Builders of small automatic machines need a compact double-acting air cylinder that pushes, clamps, lifts or stops small parts. They have no room for brackets, so it must bolt straight to a machine part by its wide faces, narrow faces or ends. It must fit holes already in their machines and work with the magnetic switches they stock.

It runs on filtered, unoiled air from an outside valve. The load has its own guide and is stopped inside the cylinder. Throttles get forgotten, so one stop of the full load at full speed must leave the cylinder working.

It is a middle-priced catalogue part: cost matters, but leaks and early wear matter more. The maker is a pneumatics components firm with machining, pressing, moulding, finishing and assembly lines. Its suppliers offer castings, forgings, profiles, sintered parts, springs, plating and standard parts.

| Item | Target or limit |
|---|---|
| Bore, stroke | 16 mm; 10 mm, +1/0 |
| Push at 0.5 MPa | 101 N theoretical, 70 N usable |
| Guided load | 5 kg |
| Speed | up to 500 mm/s |
| Air | 0.06 to 0.7 MPa; proof 1.05 MPa |
| Surroundings | -10 to 60 °C, no freezing |
| Size, rod in | at most 75 x 36 x 23 mm |
| Mass | at most 90 g |
| Wide faces | two M4 socket screws, 14 mm apart, 7 mm behind the front face, heads sunk, from either side |
| Narrow faces | two M4 through screws, 12 mm apart, 7 mm behind the front face |
| Each end | two M4 threads, 25 mm apart across the width |
| Air ports | two M5, on one narrow face |
| Switches | round, 4 mm, slid in lengthwise |
| Rod end | M5 male, with nut |
| Volume | 20,000 a year |

All screw pairs straddle the rod's axis.

# The design

A 16 mm bore has 201 mm². That gives 101 N at 0.5 MPa, 141 N at 0.7 MPa and 211 N at proof pressure. The M5 rod end suits a 6 mm bearing, so I grind the rod to 5.96 mm. That leaves 173 mm² and 87 N for drawing in. Lifting 5 kg takes 49 N, about half the push and 57 per cent of the pull.

Stopping is harder. At 500 mm/s, 5 kg carries 0.5 x 5 x 0.5² = 0.63 J, and the cylinder has only a few millimetres in which to absorb it.

**One block, and screws that cross the bore**

A round tube with end blocks is the obvious light layout. But both ends need M4 threads 25 mm apart, and 25 + 4 plus 1.5 mm of wall at each side makes 32 mm. Each block would be that wide anyway, with joints to seal and holders to add for the switches. I carry the block through instead: one aluminium profile, 32 x 20 mm and 50 mm long, is barrel, mount and switch rail. Its section is about 374 mm² after boring, so before the cross holes it weighs 374 x 50 x 0.0027 = 50 g. Steel would weigh 147 g and break the mass limit alone.

The profile is 6063-T6. It is extruded solid, so the die is simple and no weld seam lies in the bore wall. The year's parts use about a kilometre of it. The four switch grooves are 18 mm apart, 4.3 mm in diameter with a 3.2 mm mouth, and leave 1.6 mm of wall to the bore.

The mounting pattern causes the main trouble. Holes of 4.5 mm on a 14 mm pitch reach from 4.75 to 9.25 mm off the axis, while the bore's wall is at 8 mm. They would open the air space. I could leave the front solid and bore from the rear, but then the hone has no run-out and the bearing and seal seats lie at the bottom of a blind hole. I bore on to a 1.5 mm rim at the front face and fill the front with a 13 mm long plug, the rod cover. The hone has almost 7 mm beyond the piston seal's travel to run out, and the screws pass through the plug. Its O-ring groove starts 12.4 mm behind the front face, and the screw counterbores end at 10.8 mm, so the holes stay outside the air. The thinnest wall between them and the air is 0.4 mm, beside the rod seal's groove in the cover.

The holes are cut through body and cover together after pressing, which makes each screw seat flush across both and lets the cover go in at any angle. The 12 mm pair breaks out of the cover's side, and a turned waist there keeps it from leaving feather edges.

A retaining ring could hold the cover. Ring, play and rim would take 2.3 mm, and the play would let the cover shift after its holes are cut. A lip of the body rolled over the cover would take 1.5 mm, but only 0.7 mm of that is lip, too thin for a forgotten throttle. So the cover goes in from the rear and lands on the rim, which is solid body for the whole 1.5 mm and has a 13 mm hole. The cover's seat is 15.4 mm wide, less than the bore it has to pass, and a press fit of 0.04 mm keeps it there.

**Stopping the load**

Air cushions need a spear and pocket at each end. At 5 mm each they would bring the 66 mm length to 76 mm, over the limit. I use two urethane bumpers on the piston, 13.5 mm across and 3 mm thick. Each lands on 63 mm² and has 1.9 mm to go before metal meets, though the urethane fills the space round it at little more than 1.3 mm.

My estimate for a full life is 0.11 J a stroke, with 0.6 mm of squeeze and 700 N. That means 5 kg throttled to 200 mm/s, or 0.85 kg at 500 mm/s. The forgotten throttle gives an estimated 1.3 mm and 2 kN. That all but fills the space, beyond which the force soars, so the bumper's force curve must be measured in a bore before release. I check the metal at 2 kN:

- The rod's 4 mm stem carries 2000/12.6 = 159 MPa. Its riveted head shears at 2000/(π x 4.1 x 1.3) = 119 MPa, about where annealed 304 yields in shear, so it needs a stronger bar or a higher head.
- The retaining ring behind the head cover bears on about 18 mm² of its groove: 110 MPa.
- The rim in front of the rod cover shears at 2000/(π x 15.4 x 1.5) = 28 MPa. With the whole blow on its inner edge, 1.2 mm from the root, bending gives 2000/(π x 15.4) x 1.2 x 6/1.5² = 132 MPa. 6063-T6 yields at about 170 MPa, and a rolled lip of 0.7 mm would see at least 250 MPa. I don't count on the press fit, because the screw holes cut into it and its share is unknown.
- Where the screw holes cross it, the rod cover keeps about 39 mm²: 51 MPa. The rod seal's groove undercuts most of that, and the stress where the load turns outwards is still to be worked out. Before release, cover and rim must survive the full stop.

A nut behind the piston would be at least 2 mm high. I put the piston against a coned shoulder on the rod and rivet the stem over it, with a head 1 mm high. The rod is stainless 304, ductile enough for this and safe in damp air.

**Getting air in and keeping it there**

The front port, 16.5 mm behind the front face, meets the bore through a straight 1 mm duct just behind the rod cover. The rear port cannot sit equally close to its chamber, because the M4 end hole is in the way. It sits 38.5 mm behind the front face, and its duct slants back by 30 degrees to open just behind the piston. The piston seal sweeps from 18.6 to 31 mm and crosses neither mouth. At 500 mm/s the duct air moves at 201/0.785 x 0.5 = 128 m/s, well below sonic speed.

With a bumper flat on its cover, only the ring outside it, 58 mm², would feel starting air. At 0.06 MPa that is 3.5 N, which the seal's drag may hold. Four slots across each bumper let air reach the rest.

The piston seal is squeezed by only a tenth to keep drag low. The static O-rings get a fifth. All seals are nitrile, which suits the temperatures and the grease.

**Making and assembling**

The body is sawn, milled, drilled, bored, honed and hard anodised. Honing follows the duct drilling, so no burr meets a seal. Rod cover, piston and head cover are turned from 6061-T6 bar. The rod is turned and ground; seals and bumpers are moulded. I buy the sintered bush, O-rings, split rubber-bonded magnet, DIN 472 ring and M5 nut. There are no cables; hoses go to the user's M5 fittings.

The rod cover is pressed in from the rear with its O-ring, the mounting holes are cut and the chips are washed out. The bush is pressed in from the rear and the rod seal folded in from the front. The piston is riveted to the rod and dressed with magnet, seal and bumpers. This plunger enters from the rear over a 30 degree cone, then come head cover and ring, and last the nut and label.

For service, the nut and ring come off and the plunger slides out. Piston seal, bumpers, rod seal and rear O-ring can then be renewed. The O-rings on the pressed-in rod cover and under the riveted piston cannot.

**Check against the brief**

| Target | Verdict |
|---|---|
| Bore, stroke | bore met: 16 mm; stroke 10.4 mm between bumpers as drawn, but tolerances and the bumpers' squeeze under air must still be added up against +1/0 |
| Push | 101 N met; 70 N usable leaves 31 N for friction, estimated at about 5 N: met by calculation |
| 5 kg load | force met, 49 N against 87 N at 0.5 MPa; bumper life at 200 mm/s to be tested |
| 500 mm/s | to be tested; for full life with 0.85 kg |
| 5 kg and 500 mm/s as regular duty | missed |
| One unthrottled full stop | to be tested, above all the rod cover, its rim and the rivet head; by calculation the rim carries the 2 kN at 132 MPa, but the rivet head is about at yield and needs a stronger bar or more height |
| 0.06 MPa | to be tested: 10.4 N of pull against an estimated 3 to 7 N of piston-seal drag |
| 0.7 MPa, proof, temperature | to be tested |
| Size | met: 66 x 32 x 20.1 mm with label |
| Mass | met by estimate: 75 g |
| Screws, ports, rod end | met; the two side pairs cross, so only one can be used at a time, and the label must come off before its face is bolted down |
| Switches | fit met with 4.3 mm grooves, but slid in from the rear: side screws block the grooves near the front; switching by the magnet through the wall is to be tested |
| Leaks and early wear, unoiled air | not shown; leakage and the life of seals and bush to be tested |
| Cost at 20,000 a year | not costed; to be worked out before release |

The weak spot in use is side load. The bush is only 4 mm long, and with the rod out it carries about three times any force across the tip. I allow about 1 N there, as an estimate to be tested, so the load's own guide is essential.

The 9 mm of length to spare would allow bumpers 7.5 mm thick, good for about 0.11 x 7.5/3 = 0.28 J, not 0.63 J. Can your regular duty stay within 5 kg at 200 mm/s or 0.85 kg at 500 mm/s?

design.py (build123d, millimetres) builds the pieces and their assembly, and ends with product, the parts list, where each made piece names the folder of its shop programs. Its other words: bodies: what moves as one, the first standing still; joins: how the copies of a body hold; joints: a tree, each at 0 in the pose drawn; flexible: thin and springy; stops: copies that meet at the end of a range; order: each copy with the way it comes from, and how far; show: about six seconds of the product at work; set: formed after fitting; in_place: wound, tied or threaded where it sits; yearly: how many are made in a year; spec: the ratings, loads, sizes and flows of such a product; drives: what moves each axis; tools: tool points with their payload.

FILE: design.py
"""Free-mount air cylinder: double acting, bore 16, stroke 10, with a magnet on the piston."""

from math import cos, radians, sin, tan

from build123d import *


# Each piece but the label lies along its own Z, which points from the rod end to the rear.
# A size that ends in _AT is a distance behind the body's front face, with the rod drawn in.
BORE = 16
STROKE = 10
TRAVEL = STROKE + 0.4  # from bumper to bumper, so that the stroke keeps its +1/0 at all tolerances
POSE = 0.4
EDGE = 0.3  # broken edges and small lead-ins
LEAD = 30  # degrees of the lead-ins that seals pass

# Body
WIDTH, HEIGHT, LENGTH = 32, 20, 50
CORNER_R = 0.4
RAIL_PITCH, RAIL_D, RAIL_MOUTH, RAIL_DEPTH = 18, 4.3, 3.2, 4.6  # grooves for round 4 mm auto switches
MOUNT_AT, MOUNT_D = 7, 4.5  # clearance for M4, ISO 273 medium
TOP_PITCH = 14
SIDE_PITCH = 12
CBORE_D, CBORE_DEPTH = 7.6, 6.5  # for the head of an ISO 4762 M4 screw
END_PITCH, END_THREAD = 25, 4  # M4 x 0.7
END_DEPTH, END_DRILL, END_DRILL_DEPTH = 6, 3.3, 7.5
FRONT_PORT_AT, REAR_PORT_AT, PORT_STAGGER = 16.5, LENGTH - 11.5, 2
PORT_THREAD, PORT_DEPTH = 5, 5  # M5 x 0.8 for gasket-sealed air fittings
PORT_DRILL, PORT_DRILL_DEPTH = 4.2, 6.3
DUCT_D, DUCT_SLANT, DUCT_SHIFT, DUCT_LENGTH = 1, 30, 2, 3.5  # drillings from the ports to the bore
SEAT_D, FRONT_SEAT_D = 17, 15.4  # seats of the head cover and of the rod cover, which has to pass the bore
FRONT_SEAT_AT, REAR_SEAT_AT = 11.3, 47.1  # where their cones begin
RIM_THICK, RIM_BORE = 1.5, 13  # solid rim at the front face, on which the rod cover lands
RING_GROOVE_AT, RING_GROOVE_D, RING_GROOVE_W = 47.7, 17.8, 1.1  # DIN 472 for a bore of 17

# Rod cover, with its bushing and seal
COVER_AT, COVER_HOLE = RIM_THICK, 6.2
COVER_LENGTH, COVER_PRESS = 13, 0.04
COVER_CONE_AT = FRONT_SEAT_AT + 0.2  # clear of the body's cone, so that the cover lands on the rim
WAIST_D, WAIST_W = 14.4, 4  # a turned waist, so that the side holes leave no skin or feather edge on the cover
SPIGOT_D = BORE - 0.08  # both covers
GASKET_BORE, CORD = 14, 1  # O-ring 14 x 1
GASKET_ROOT_D, GASKET_GROOVE_W = 14.4, 1.3
FRONT_GASKET_AT, REAR_GASKET_AT = 12.4, 44.8
CUP_GROOVE_AT, CUP_GROOVE_D, CUP_GROOVE_W = 2.3, 9, 2.5
CUP_LENGTH, CUP_HEEL, CUP_FLARE, CUP_LIP, CUP_VEE = 2.2, 1.2, 0.15, 0.5, 0.8
BUSH_AT, BUSH_BORE, BUSH_D, BUSH_LENGTH = 9.8, 6, 9, 4  # ISO 2795 6 x 9 x 4, with its bore as fitted
BUSH_PRESS = 0.03

# Piston rod
ROD_D = BUSH_BORE - 0.04  # running fit in the bushing
ROD_OUT = 16
ROD_THREAD, ROD_PITCH, STUD_LENGTH, THREAD_LENGTH = 5, 0.8, 12.5, 11  # M5 x 0.8
TIP_CHAMFER = 0.5
FLATS = 5
SHOULDER_AT, SHOULDER_POINT, SHOULDER_EDGE = 38.5, 140, 0.2  # the piston stops on a shoulder, coned like a drill's point
STEM_D, RIVET_D, RIVET_HIGH = 4, 6, 1  # the stem behind it is riveted over the piston
ROD_GASKET_AT, ROD_GASKET_BORE, ROD_GASKET_ROOT_D = 34.5, 4.2, 4.4  # O-ring 4.2 x 1
NUT_FLATS, NUT_THICK = 8, 4  # DIN 934 M5
NUT_AT, NUT_TURN = THREAD_LENGTH - NUT_THICK - ROD_OUT, 14

# Piston, with its seal, magnet and bumpers
BUMPER_D, BUMPER_THICK, BUMPER_RELIEF_D, BUMPER_PLAY = 13.5, 3, 8.4, 0.1  # 95 Shore A, with room to bulge in the bore
BUMPER_MOUTH_D = BUSH_D + 2 * EDGE  # so that its whole face lands on either cover
VENT_W, VENT_DEPTH, VENTS = 1, 0.4, 4
PISTON_D, PISTON_BORE, PISTON_EYE, PISTON_LENGTH = BORE - 0.08, 6, STEM_D + 0.1, 13.1
PISTON_AT = COVER_AT + COVER_LENGTH + TRAVEL + BUMPER_THICK
SEAL_GROOVE_AT, SEAL_ROOT_D, SEAL_GROOVE_W = 29, 11.5, 2
SEAL_D, SEAL_FOOT_W, SEAL_FOOT_H, SEAL_WEB_W = 16.5, 1.7, 0.8, 1.1  # squeezed by a tenth
SEAL_RIB_W, SEAL_RIB_D, SEAL_RIBS = 0.8, 15.2, 8  # ribs between the grease hollows
MAGNET_AT, MAGNET_D, MAGNET_BORE, MAGNET_GROOVE_W = 32, 14.5, 9, 7
MAGNET_PLAY, MAGNET_SPLIT = 0.1, 0.3
NECK_D, NECK_W, BEAD_D, BEAD_W = 7.6, 1.3, 8.2, 0.5  # a nose at each end holds a bumper
NOSE = NECK_W + BEAD_W
PISTON_END_AT = PISTON_AT + PISTON_LENGTH
RIVET_AT = PISTON_END_AT + NOSE

# Head cover and its ring
HEAD_AT, HEAD_FLANGE_D = PISTON_END_AT + BUMPER_THICK, SEAT_D - 0.1
HEAD_CONE_AT = REAR_SEAT_AT + 0.2  # air holds the cover back on its ring; the play lets the ring seat
DISH_D, DISH_AT = BUSH_D, 45.7  # clears nose and rivet with the bumper squeezed by 1.9, as the bushing does
BOSS_D, BOSS_AT = 8, 49
RING_THICK, RING_BACK, RING_TIP = 1, 2.1, 1.1  # DIN 472 17 x 1
RING_AT = RING_GROOVE_AT + RING_GROOVE_W - RING_THICK
LUG_D, LUG_HOLE, LUG_RADIUS, LUG_ANGLE = 3.4, 1.7, 6.7, 30

# Label
LABEL_AT, LABEL_W, LABEL_L, LABEL_R, LABEL_THICK = 15.5, 14, 28, 1.5, 0.1

UP = (Align.CENTER, Align.CENTER, Align.MIN)


def half_section(*points):
    """A sketch for revolving about Z, from (diameter, z) corners."""
    with BuildSketch(Plane.XZ) as sketch:
        Polygon(*[(d / 2, z) for d, z in points], align=None)
    return sketch.sketch


def groove(root_d, top_d, z, width):
    """The half section of a square groove."""
    return half_section((root_d, z), (top_d, z), (top_d, z + width), (root_d, z + width))


def lead(d0, d1):
    """Length of a lead-in between two diameters."""
    return abs(d1 - d0) / 2 / tan(radians(LEAD))


def body_section():
    """The outline of the extrusion: a rectangle with four switch grooves."""
    with BuildSketch() as section:
        RectangleRounded(WIDTH, HEIGHT, CORNER_R)
        with GridLocations(RAIL_PITCH, HEIGHT - 2 * RAIL_DEPTH + RAIL_D, 2, 2):
            Circle(RAIL_D / 2, mode=Mode.SUBTRACT)
        with GridLocations(RAIL_PITCH, HEIGHT, 2, 2):
            Rectangle(RAIL_MOUTH, RAIL_DEPTH, mode=Mode.SUBTRACT)
    return section.sketch


def shoulder_at(d):
    """Where the cone on which the piston sits has this diameter."""
    return SHOULDER_AT + (PISTON_BORE - d) / 2 / tan(radians(SHOULDER_POINT / 2))


def mounting_holes():
    """Both pairs of cross holes, as a solid to take away. They are cut through body and rod cover at once, after the cover is pressed in."""
    with BuildPart() as holes:
        with Locations(Plane.XZ * Pos(0, MOUNT_AT)):
            with GridLocations(TOP_PITCH, 0, 2, 1):
                Cylinder(MOUNT_D / 2, HEIGHT)
                with Locations((0, 0, (HEIGHT - CBORE_DEPTH) / 2), (0, 0, (CBORE_DEPTH - HEIGHT) / 2)):
                    Cylinder(CBORE_D / 2, CBORE_DEPTH)
        with Locations(Plane.YZ * Pos(0, MOUNT_AT)):
            with GridLocations(SIDE_PITCH, 0, 2, 1):
                Cylinder(MOUNT_D / 2, WIDTH)
    return holes.part


def tapped_hole(thread, depth, drill, drill_depth):
    """The half section of a blind tapped hole with a flat floor and a countersunk mouth."""
    mouth = 0.1
    return half_section((0, 0), (thread + 2 * mouth, 0), (thread, mouth), (thread, depth), (drill, depth), (drill, drill_depth), (0, drill_depth))


# The mouths of the tapped holes, and the starts of the two ducts, each looking into the metal
END_HOLES = [Plane((side * END_PITCH / 2, 0, z), z_dir=(0, 0, way)) for z, way in ((0, 1), (LENGTH, -1)) for side in (-1, 1)]
PORTS = [Plane((-WIDTH / 2, y, z), z_dir=(1, 0, 0)) for y, z in ((PORT_STAGGER, FRONT_PORT_AT), (-PORT_STAGGER, REAR_PORT_AT))]
DUCTS = [
    PORTS[0].offset(PORT_DRILL_DEPTH),
    Plane(PORTS[1].origin + Vector(PORT_DRILL_DEPTH, 0, DUCT_SHIFT), z_dir=(cos(radians(DUCT_SLANT)), 0, sin(radians(DUCT_SLANT)))),
]


def make_body():
    """Barrel, mounting block and switch rail in one. The label's face looks to -Y, the ports to -X."""
    with BuildPart() as body:
        extrude(body_section(), LENGTH)
        # Bore, with a seat for each cover and the groove of the retaining ring
        revolve(half_section(
            (0, 0), (RIM_BORE + 2 * EDGE, 0), (RIM_BORE, EDGE), (RIM_BORE, RIM_THICK), (FRONT_SEAT_D, RIM_THICK),
            (FRONT_SEAT_D, FRONT_SEAT_AT), (BORE, FRONT_SEAT_AT + lead(FRONT_SEAT_D, BORE)),
            (BORE, REAR_SEAT_AT - lead(SEAT_D, BORE)), (SEAT_D, REAR_SEAT_AT), (SEAT_D, LENGTH - EDGE),
            (SEAT_D + 2 * EDGE, LENGTH), (0, LENGTH)), mode=Mode.SUBTRACT)
        revolve(groove(BORE, RING_GROOVE_D, RING_GROOVE_AT, RING_GROOVE_W), mode=Mode.SUBTRACT)
        # Mounting holes through the wide faces, through the narrow faces, and in both ends
        add(mounting_holes(), mode=Mode.SUBTRACT)
        for mouth in END_HOLES:
            revolve(mouth * tapped_hole(END_THREAD, END_DEPTH, END_DRILL, END_DRILL_DEPTH), Axis(mouth.origin, mouth.z_dir), mode=Mode.SUBTRACT)
        # Air ports and their ducts
        for mouth in PORTS:
            revolve(mouth * tapped_hole(PORT_THREAD, PORT_DEPTH, PORT_DRILL, PORT_DRILL_DEPTH), Axis(mouth.origin, mouth.z_dir), mode=Mode.SUBTRACT)
        with Locations(*[duct.offset(-DUCT_D) for duct in DUCTS]):
            Cylinder(DUCT_D / 2, DUCT_LENGTH + DUCT_D, align=UP, mode=Mode.SUBTRACT)
    return body.part


def make_rod_cover():
    """Closes the front of the bore and carries the rod seal and the bushing. Its face is z = 0."""
    seat_d, cone = FRONT_SEAT_D + COVER_PRESS, COVER_CONE_AT - COVER_AT
    with BuildPart() as cover:
        revolve(half_section(
            (COVER_HOLE, EDGE), (COVER_HOLE + 2 * EDGE, 0), (seat_d - 2 * EDGE, 0), (seat_d, EDGE), (seat_d, cone + lead(FRONT_SEAT_D, seat_d)),
            (SPIGOT_D, cone + lead(FRONT_SEAT_D, SPIGOT_D)), (SPIGOT_D, COVER_LENGTH - EDGE), (SPIGOT_D - 2 * EDGE, COVER_LENGTH),
            (BUSH_D + 2 * EDGE, COVER_LENGTH), (BUSH_D, COVER_LENGTH - EDGE), (BUSH_D, BUSH_AT - COVER_AT), (COVER_HOLE, BUSH_AT - COVER_AT)))
        revolve(groove(GASKET_ROOT_D, BORE, FRONT_GASKET_AT - COVER_AT, GASKET_GROOVE_W), mode=Mode.SUBTRACT)
        revolve(groove(0, CUP_GROOVE_D, CUP_GROOVE_AT - COVER_AT, CUP_GROOVE_W), mode=Mode.SUBTRACT)
        revolve(groove(WAIST_D, seat_d, MOUNT_AT - COVER_AT - WAIST_W / 2, WAIST_W), mode=Mode.SUBTRACT)
        # It goes in as a plain turned plug, any way round, and gets its share of the mounting holes in the body
        add(Pos(0, 0, -COVER_AT) * mounting_holes(), mode=Mode.SUBTRACT)
    return cover.part


def make_bushing():
    """Standard sintered bearing of the rod, sold sized and filled with oil."""
    with BuildPart() as bushing:
        Cylinder((BUSH_D + BUSH_PRESS) / 2, BUSH_LENGTH, align=UP)
        Hole(BUSH_BORE / 2)
        chamfer(bushing.edges().filter_by(GeomType.CIRCLE), EDGE)
    return bushing.part


def make_rod_seal():
    """U-cup as moulded: heel at z = 0, both lips flared toward the pressure."""
    middle = (BUSH_BORE + CUP_GROOVE_D) / 2
    inner, outer = BUSH_BORE - 2 * CUP_FLARE, CUP_GROOVE_D + 2 * CUP_FLARE
    with BuildPart() as seal:
        revolve(half_section(
            (BUSH_BORE, 0), (CUP_GROOVE_D, 0), (CUP_GROOVE_D, CUP_HEEL), (outer, CUP_LENGTH), (outer - 2 * CUP_LIP, CUP_LENGTH),
            (middle, CUP_LENGTH - CUP_VEE), (inner + 2 * CUP_LIP, CUP_LENGTH), (inner, CUP_LENGTH), (BUSH_BORE, CUP_HEEL)))
    return seal.part


def make_piston_rod(stem_end=None):
    """Stud, spanner flats, running length, gasket groove, shoulder and riveted stem. The tip is z = 0; before riveting the stem is plain up to stem_end."""
    edge_d, seat = ROD_D - 2 * SHOULDER_EDGE, ROD_OUT + RIVET_AT
    shoulder, root = ROD_OUT + shoulder_at(edge_d), ROD_OUT + shoulder_at(STEM_D)
    if stem_end:
        end = [(STEM_D, stem_end - EDGE), (STEM_D - 2 * EDGE, stem_end), (0, stem_end)]
    else:
        end = [(STEM_D, seat - EDGE), (PISTON_EYE, seat - EDGE), (PISTON_EYE + 2 * EDGE, seat), (RIVET_D, seat),
               (RIVET_D, seat + RIVET_HIGH - EDGE), (RIVET_D - 2 * EDGE, seat + RIVET_HIGH), (0, seat + RIVET_HIGH)]
    with BuildPart() as rod:
        revolve(half_section(
            (0, 0), (ROD_THREAD - 2 * TIP_CHAMFER, 0), (ROD_THREAD, TIP_CHAMFER), (ROD_THREAD, STUD_LENGTH),
            (ROD_D, STUD_LENGTH + lead(ROD_THREAD, ROD_D)), (ROD_D, shoulder - lead(edge_d, ROD_D)), (edge_d, shoulder), (STEM_D, root), *end))
        revolve(groove(ROD_GASKET_ROOT_D, BORE, ROD_OUT + ROD_GASKET_AT, GASKET_GROOVE_W), mode=Mode.SUBTRACT)
        with Locations((0, 0, STUD_LENGTH)):
            with GridLocations(FLATS + ROD_D, 0, 2, 1):
                Box(ROD_D, ROD_D, ROD_OUT - STUD_LENGTH, align=UP, mode=Mode.SUBTRACT)
    return rod.part


def make_piston():
    """Three lands with the seal and the magnet between them, a nose at each end, and a stepped hole. The front face is z = 0."""
    half = [(NECK_D, NOSE), (BEAD_D, NOSE - EDGE), (BEAD_D, NECK_W), (NECK_D, NECK_W), (NECK_D, 0), (PISTON_D - 2 * EDGE, 0), (PISTON_D, -EDGE)]
    tip = PISTON_LENGTH + NOSE
    with BuildPart() as piston:
        revolve(half_section(
            *[(d, -s) for d, s in half], *[(d, PISTON_LENGTH + s) for d, s in reversed(half)],
            (PISTON_EYE + 2 * EDGE, tip), (PISTON_EYE, tip - EDGE), (PISTON_EYE, shoulder_at(PISTON_EYE) - PISTON_AT),
            (PISTON_BORE, SHOULDER_AT - PISTON_AT), (PISTON_BORE, lead(0, 2 * EDGE) - NOSE), (PISTON_BORE + 2 * EDGE, -NOSE)))
        revolve(groove(SEAL_ROOT_D, BORE, SEAL_GROOVE_AT - PISTON_AT, SEAL_GROOVE_W), mode=Mode.SUBTRACT)
        revolve(groove(MAGNET_BORE, BORE, MAGNET_AT - PISTON_AT, MAGNET_GROOVE_W), mode=Mode.SUBTRACT)
    return piston.part


def make_piston_seal():
    """Double-acting seal as moulded: a foot, a web with a round crown, and ribs between grease hollows. Its middle is z = 0."""
    root, crown = SEAL_ROOT_D / 2, SEAL_D / 2 - SEAL_WEB_W / 2
    with BuildPart() as seal:
        with BuildSketch(Plane.XZ) as section:
            with Locations((root, 0)):
                Rectangle(SEAL_FOOT_H, SEAL_FOOT_W, align=(Align.MIN, Align.CENTER))
                Rectangle(crown - root, SEAL_WEB_W, align=(Align.MIN, Align.CENTER))
            with Locations((crown, 0)):
                Circle(SEAL_WEB_W / 2)
        revolve(section.sketch)
        with PolarLocations(root + SEAL_FOOT_H / 2, SEAL_RIBS):
            Box(SEAL_RIB_D / 2 - root - SEAL_FOOT_H / 2, SEAL_RIB_W, SEAL_FOOT_W, align=(Align.MIN, Align.CENTER, Align.CENTER))
    return seal.part


def make_magnet():
    """Rubber-bonded ring, split so that it opens over the piston."""
    with BuildPart() as magnet:
        Cylinder(MAGNET_D / 2, MAGNET_GROOVE_W - MAGNET_PLAY, align=UP)
        Hole(MAGNET_BORE / 2)
        Box(MAGNET_D, MAGNET_SPLIT, MAGNET_GROOVE_W, align=(Align.MIN, Align.CENTER, Align.MIN), mode=Mode.SUBTRACT)
    return magnet.part


def make_bumper():
    """Urethane ring that snaps over the piston's bead. It sits on z = 0; vents cross the face that strikes."""
    with BuildPart() as bumper:
        revolve(half_section(
            (NECK_D + 2 * EDGE, 0), (BUMPER_D, 0), (BUMPER_D, BUMPER_THICK), (BUMPER_MOUTH_D, BUMPER_THICK),
            (BUMPER_RELIEF_D, NECK_W - BUMPER_PLAY), (NECK_D, NECK_W - BUMPER_PLAY), (NECK_D, EDGE)))
        with Locations((0, 0, BUMPER_THICK)):
            with PolarLocations(BUMPER_D / 2, VENTS, 180 / VENTS):
                Box(BUMPER_D / 2, VENT_W, 2 * VENT_DEPTH, mode=Mode.SUBTRACT)
    return bumper.part


def make_head_cover():
    """Rear plug: a flat face for the bumper, a dish for the piston's nose and the rivet, and a boss to grip. Its inner face is z = 0."""
    dish, cone, back, boss = DISH_AT - HEAD_AT, HEAD_CONE_AT - HEAD_AT, RING_AT - HEAD_AT, BOSS_AT - HEAD_AT
    with BuildPart() as cover:
        revolve(half_section(
            (0, dish), (DISH_D, dish), (DISH_D, EDGE), (DISH_D + 2 * EDGE, 0),
            (SPIGOT_D - 2 * EDGE, 0), (SPIGOT_D, EDGE), (SPIGOT_D, cone - lead(SEAT_D, SPIGOT_D)),
            (HEAD_FLANGE_D, cone - lead(SEAT_D, HEAD_FLANGE_D)), (HEAD_FLANGE_D, back),
            (BOSS_D, back), (BOSS_D, boss - EDGE), (BOSS_D - 2 * EDGE, boss), (0, boss)))
        revolve(groove(GASKET_ROOT_D, BORE, REAR_GASKET_AT - HEAD_AT, GASKET_GROOVE_W), mode=Mode.SUBTRACT)
    return cover.part


def make_retaining_ring():
    """DIN 472 ring as it sits in its groove."""
    outer = RING_GROOVE_D / 2
    with BuildPart() as ring:
        with BuildSketch() as outline:
            Circle(outer)
            with Locations(((RING_BACK - RING_TIP) / 2, 0)):
                Circle(outer - (RING_BACK + RING_TIP) / 2, mode=Mode.SUBTRACT)
            gap = BORE * tan(radians(LUG_ANGLE))
            Polygon((0, 0), (BORE, -gap), (BORE, gap), align=None, mode=Mode.SUBTRACT)
            with PolarLocations(LUG_RADIUS, 2, -LUG_ANGLE, 2 * LUG_ANGLE, endpoint=True):
                Circle(LUG_D / 2)
                Circle(LUG_HOLE / 2, mode=Mode.SUBTRACT)
        extrude(outline.sketch, RING_THICK)
    return ring.part


def make_o_ring(bore):
    """Static gasket, unstretched. Its middle is z = 0."""
    with BuildPart() as ring:
        Torus((bore + CORD) / 2, CORD / 2)
    return ring.part


def make_rod_nut():
    """Hexagon nut, chamfered on both faces."""
    face, corners = NUT_FLATS - 0.2, 1.2 * NUT_FLATS
    drop = (corners - face) / 2 * tan(radians(30))
    with BuildPart() as nut:
        with BuildSketch() as hexagon:
            RegularPolygon(NUT_FLATS / 2, 6, major_radius=False)
        extrude(hexagon.sketch, NUT_THICK)
        revolve(half_section(
            (ROD_THREAD, EDGE), (ROD_THREAD + 2 * EDGE, 0), (face, 0), (corners, drop), (corners, NUT_THICK - drop),
            (face, NUT_THICK), (ROD_THREAD + 2 * EDGE, NUT_THICK), (ROD_THREAD, NUT_THICK - EDGE)), mode=Mode.INTERSECT)
    return nut.part


def make_label():
    """Self-adhesive type label, blank."""
    with BuildPart() as label:
        with BuildSketch() as outline:
            RectangleRounded(LABEL_W, LABEL_L, LABEL_R)
        extrude(outline.sketch, LABEL_THICK)
    return label.part


def on_axis(y):
    """The point of the cylinder's axis that lies y behind the front face."""
    return [0, y, HEIGHT / 2]


def at(y, turn=0):
    """Lays a piece's Z along the cylinder's axis, with its origin y behind the front face."""
    return Location(on_axis(y), (-90, 0, turn))


def on_rod(y, turn=0):
    """The same for a piece that moves with the rod."""
    return at(y - POSE, turn)


if __name__ == "__main__":
    bumper, gasket = make_bumper(), make_o_ring(GASKET_BORE)
    assembly = Compound(children=[
        at(0) * make_body(),  # Body-1
        at(COVER_AT) * make_rod_cover(),  # Rod cover-1
        at(BUSH_AT) * make_bushing(),  # Bushing-1
        at(CUP_GROOVE_AT) * make_rod_seal(),  # Rod seal-1
        at(FRONT_GASKET_AT + GASKET_GROOVE_W / 2) * gasket,  # Cover gasket-1
        on_rod(-ROD_OUT) * make_piston_rod(),  # Piston rod-1
        on_rod(ROD_GASKET_AT + GASKET_GROOVE_W / 2) * make_o_ring(ROD_GASKET_BORE),  # Piston gasket-1
        on_rod(PISTON_AT) * make_piston(),  # Piston-1
        on_rod(SEAL_GROOVE_AT + SEAL_GROOVE_W / 2) * make_piston_seal(),  # Piston seal-1
        on_rod(MAGNET_AT + MAGNET_PLAY / 2) * make_magnet(),  # Magnet-1
        on_rod(PISTON_AT) * Rot(180, 0, 0) * bumper,  # Bumper-1
        on_rod(PISTON_END_AT) * bumper,  # Bumper-2
        at(HEAD_AT) * make_head_cover(),  # Head cover-1
        at(REAR_GASKET_AT + GASKET_GROOVE_W / 2) * gasket,  # Cover gasket-2
        at(RING_AT, 180) * make_retaining_ring(),  # Retaining ring-1
        on_rod(NUT_AT, -NUT_TURN) * make_rod_nut(),  # Rod nut-1
        Location((0, LABEL_AT + LABEL_L / 2, HEIGHT)) * make_label(),  # Label-1
    ])

FRONT, REAR = [0, -1, 0], [0, 1, 0]
DRAWN_IN, RUN_OUT = -POSE, TRAVEL - POSE
BLOW = 2000  # newtons on a bumper that stops the full payload from full speed

# Supply: compressed air at 0.06 to 0.7 MPa from a 5/2 valve outside. The rear port runs the rod out, the front port draws it in.
# There are no cables or boards: auto switches are an accessory, and the grooves are empty.
product = {
    "name": "Free-mount air cylinder, 16 mm bore, 10 mm stroke",
    "yearly": 20000,
    "pieces": {
        "Body": {"folder": "body", "material": "aluminium 6063-T6", "finish": "#b3b0a8 anodised"},
        "Rod cover": {"folder": "rod_cover", "material": "aluminium 6061-T6", "finish": "#1f211f anodised"},
        "Rod seal": {"folder": "rod_seal", "material": "rubber NBR", "finish": "black rubber"},
        "Piston rod": {"folder": "piston_rod", "material": "stainless steel 304", "finish": "stainless steel", "set": True,
                       "threads": [{"male": True, "d": ROD_THREAD, "pitch": ROD_PITCH, "from": [0, 0, 0], "to": [0, 0, THREAD_LENGTH]}]},
        "Piston": {"folder": "piston", "material": "aluminium 6061-T6", "finish": "aluminium"},
        "Piston seal": {"folder": "piston_seal", "material": "rubber NBR", "finish": "black rubber"},
        "Bumper": {"folder": "bumper", "material": "TPU", "finish": "#d9c48a plastic"},
        "Head cover": {"folder": "head_cover", "material": "aluminium 6061-T6", "finish": "aluminium"},
        "Label": {"folder": "label", "material": "PET", "finish": "white plastic"},
        "Bushing": {"bought": "ISO 2795 sintered bronze bush 6 x 9 x 4, sized and oil-impregnated", "material": "sintered bronze", "finish": "bronze", "grams": 0.9},
        "Cover gasket": {"bought": "ORING 14x1", "material": "rubber NBR"},
        "Piston gasket": {"bought": "ORING 4.2x1", "material": "rubber NBR"},
        "Magnet": {"bought": "split ring magnet 14.5 x 9 x 6.9, ferrite bonded in NBR", "material": "rubber NBR", "finish": "#3b3632 rubber", "grams": 2.5},
        "Retaining ring": {"bought": "DIN 472 circlip 17 x 1, phosphated", "material": "spring steel", "finish": "blackened steel", "grams": 0.6, "flexible": True},
        "Rod nut": {"bought": "DIN 934 nut M5, nickel plated", "material": "cold-heading steel C10C", "finish": "nickel", "grams": 1.2,
                    "threads": [{"male": False, "d": ROD_THREAD, "pitch": ROD_PITCH, "from": [0, 0, 0], "to": [0, 0, NUT_THICK]}]},
    },
    "bodies": {
        "barrel": ["Body-1", "Rod cover-1", "Bushing-1", "Rod seal-1", "Cover gasket-1", "Head cover-1", "Cover gasket-2", "Retaining ring-1", "Label-1"],
        "rod": ["Piston rod-1", "Piston gasket-1", "Piston-1", "Piston seal-1", "Magnet-1", "Bumper-1", "Bumper-2", "Rod nut-1"],
    },
    "joins": [
        ["Rod cover-1", "Body-1", "press"],  # hard on the rim, which takes the blows
        ["Bushing-1", "Rod cover-1", "press"],
        ["Piston rod-1", "Piston-1", "stake"],  # riveted, with the piston hard on the shoulder
        ["Bumper-1", "Piston-1", "snap"],
        ["Bumper-2", "Piston-1", "snap"],
        ["Retaining ring-1", "Body-1", "snap"],  # closed with pliers and let go in its groove
        ["Label-1", "Body-1", "glue"],  # self-adhesive
    ],
    # Air drives the slide; the round rod is free to turn
    "joints": [{"name": "stroke", "type": "turn-slide", "on": "barrel", "moves": "rod", "at": on_axis(BUSH_AT + BUSH_LENGTH / 2), "axis": FRONT, "range": [DRAWN_IN, RUN_OUT]}],
    "stops": [
        {"joint": "stroke.slide", "at": DRAWN_IN, "between": ["Bumper-2", "Head cover-1"]},
        {"joint": "stroke.slide", "at": RUN_OUT, "between": ["Bumper-1", "Rod cover-1"]},
    ],
    # Running out, on 201 mm2 at 0.5 and 0.7 MPa, before about 5 N of seal friction; drawing in gives 86 and 121 N
    "drives": [{"joint": "stroke.slide", "by": ["Body-1", "Piston-1"], "rated": 101, "peak": 141, "speed": 500, "brake": False}],
    # An estimate: half the theoretical force, on a load that has its own guide and does not hang across the rod
    # Unthrottled, 5 kg at 500 mm/s (0.63 J) squeezes them by 1.3 of the 1.9 that is free, and no metal meets.
    "tools": [{"on": "Piston rod-1", "at": on_axis(-ROD_OUT - POSE), "payload_kg": 5}],
    "order": [
        {"put": ["Body-1"]},
        {"group": "front", "steps": [
            {"put": ["Rod cover-1"]},
            {"put": ["Cover gasket-1"], "from": REAR, "travel": 8},
        ]},
        {"put": ["@front"], "from": REAR, "travel": 55},  # then the mounting holes are cut through both, and the chips washed out
        {"put": ["Bushing-1"], "from": REAR, "travel": 45},  # on a mandrel that the bore guides, with the cover's face on an anvil
        {"put": ["Rod seal-1"], "from": FRONT, "travel": 8},  # folded to pass the hole
        {"group": "plunger", "steps": [
            {"put": ["Piston rod-1"]},
            {"put": ["Piston gasket-1"], "from": REAR, "travel": 12},
            {"put": ["Piston-1"], "from": REAR, "travel": 28},
            {"put": ["Magnet-1"], "in_place": "opened"},  # sprung open at its split
            {"put": ["Piston seal-1"], "from": FRONT, "travel": 52},
            {"put": ["Bumper-1"], "from": FRONT, "travel": 48},
            {"put": ["Bumper-2"], "from": REAR, "travel": 10},
        ]},
        {"put": ["@plunger"], "from": REAR, "travel": 70},
        {"group": "rear", "steps": [
            {"put": ["Head cover-1"]},
            {"put": ["Cover gasket-2"], "from": FRONT, "travel": 8},
        ]},
        {"put": ["@rear"], "from": REAR, "travel": 12},
        {"put": ["Retaining ring-1"], "from": REAR, "travel": 8},
        {"put": ["Rod nut-1"], "from": FRONT, "travel": 15},
        {"put": ["Label-1"], "from": [0, 0, 1], "travel": 10},
    ],
    "show": [
        {"move": {"stroke.slide": RUN_OUT}, "seconds": 0.9},
        {"move": {"stroke.slide": DRAWN_IN}, "seconds": 0.9},
        {"move": {"stroke.slide": RUN_OUT}, "seconds": 0.4},
        {"move": {"stroke.slide": DRAWN_IN}, "seconds": 0.4},
        {"move": {"stroke.slide": RUN_OUT}, "seconds": 0.9},
        {"move": {"stroke.turn": 360}, "seconds": 1.6},
        {"move": {"stroke.slide": DRAWN_IN}, "seconds": 0.9},
    ],
    "spec": {
        "size": [LENGTH + ROD_OUT + POSE, WIDTH, HEIGHT],
        "grams": 75,
        "mates": [["Body-1", "M5"], ["Body-1", "M4"], ["Piston rod-1", "M5"]],
        "work": [{"drive": "stroke.slide", "by": "fluid", "out": "stroke.slide", "travel": STROKE, "newtons": 70, "rated": 101}],
        # Proof pressure, and what it puts on the piston and the head cover
        "loads": [
            {"in": "Body-1", "bar": 10.5},
            {"joint": "stroke.slide", "newtons": 211},
            {"on": "Head cover-1", "newtons": 211, "way": REAR, "at": on_axis(DISH_AT)},
            # The blow of the full payload at full speed, at either end
            {"on": "Head cover-1", "newtons": BLOW, "way": REAR, "at": on_axis(HEAD_AT)},
            {"on": "Rod cover-1", "newtons": BLOW, "way": FRONT, "at": on_axis(COVER_AT + COVER_LENGTH)},
            {"joint": "stroke.slide", "newtons": BLOW},
        ],
        "flows": [
            {"of": "air", "bar": 7, "in": [1 - WIDTH / 2, REAR_PORT_AT, HEIGHT / 2 + PORT_STAGGER], "out": [BORE / 2 - 1, PISTON_END_AT + 1, HEIGHT / 2], "bore": DUCT_D},
            {"of": "air", "bar": 7, "in": [1 - WIDTH / 2, FRONT_PORT_AT, HEIGHT / 2 - PORT_STAGGER], "out": [BORE / 2 - 1, FRONT_PORT_AT, HEIGHT / 2], "bore": DUCT_D},
        ],
    },
}
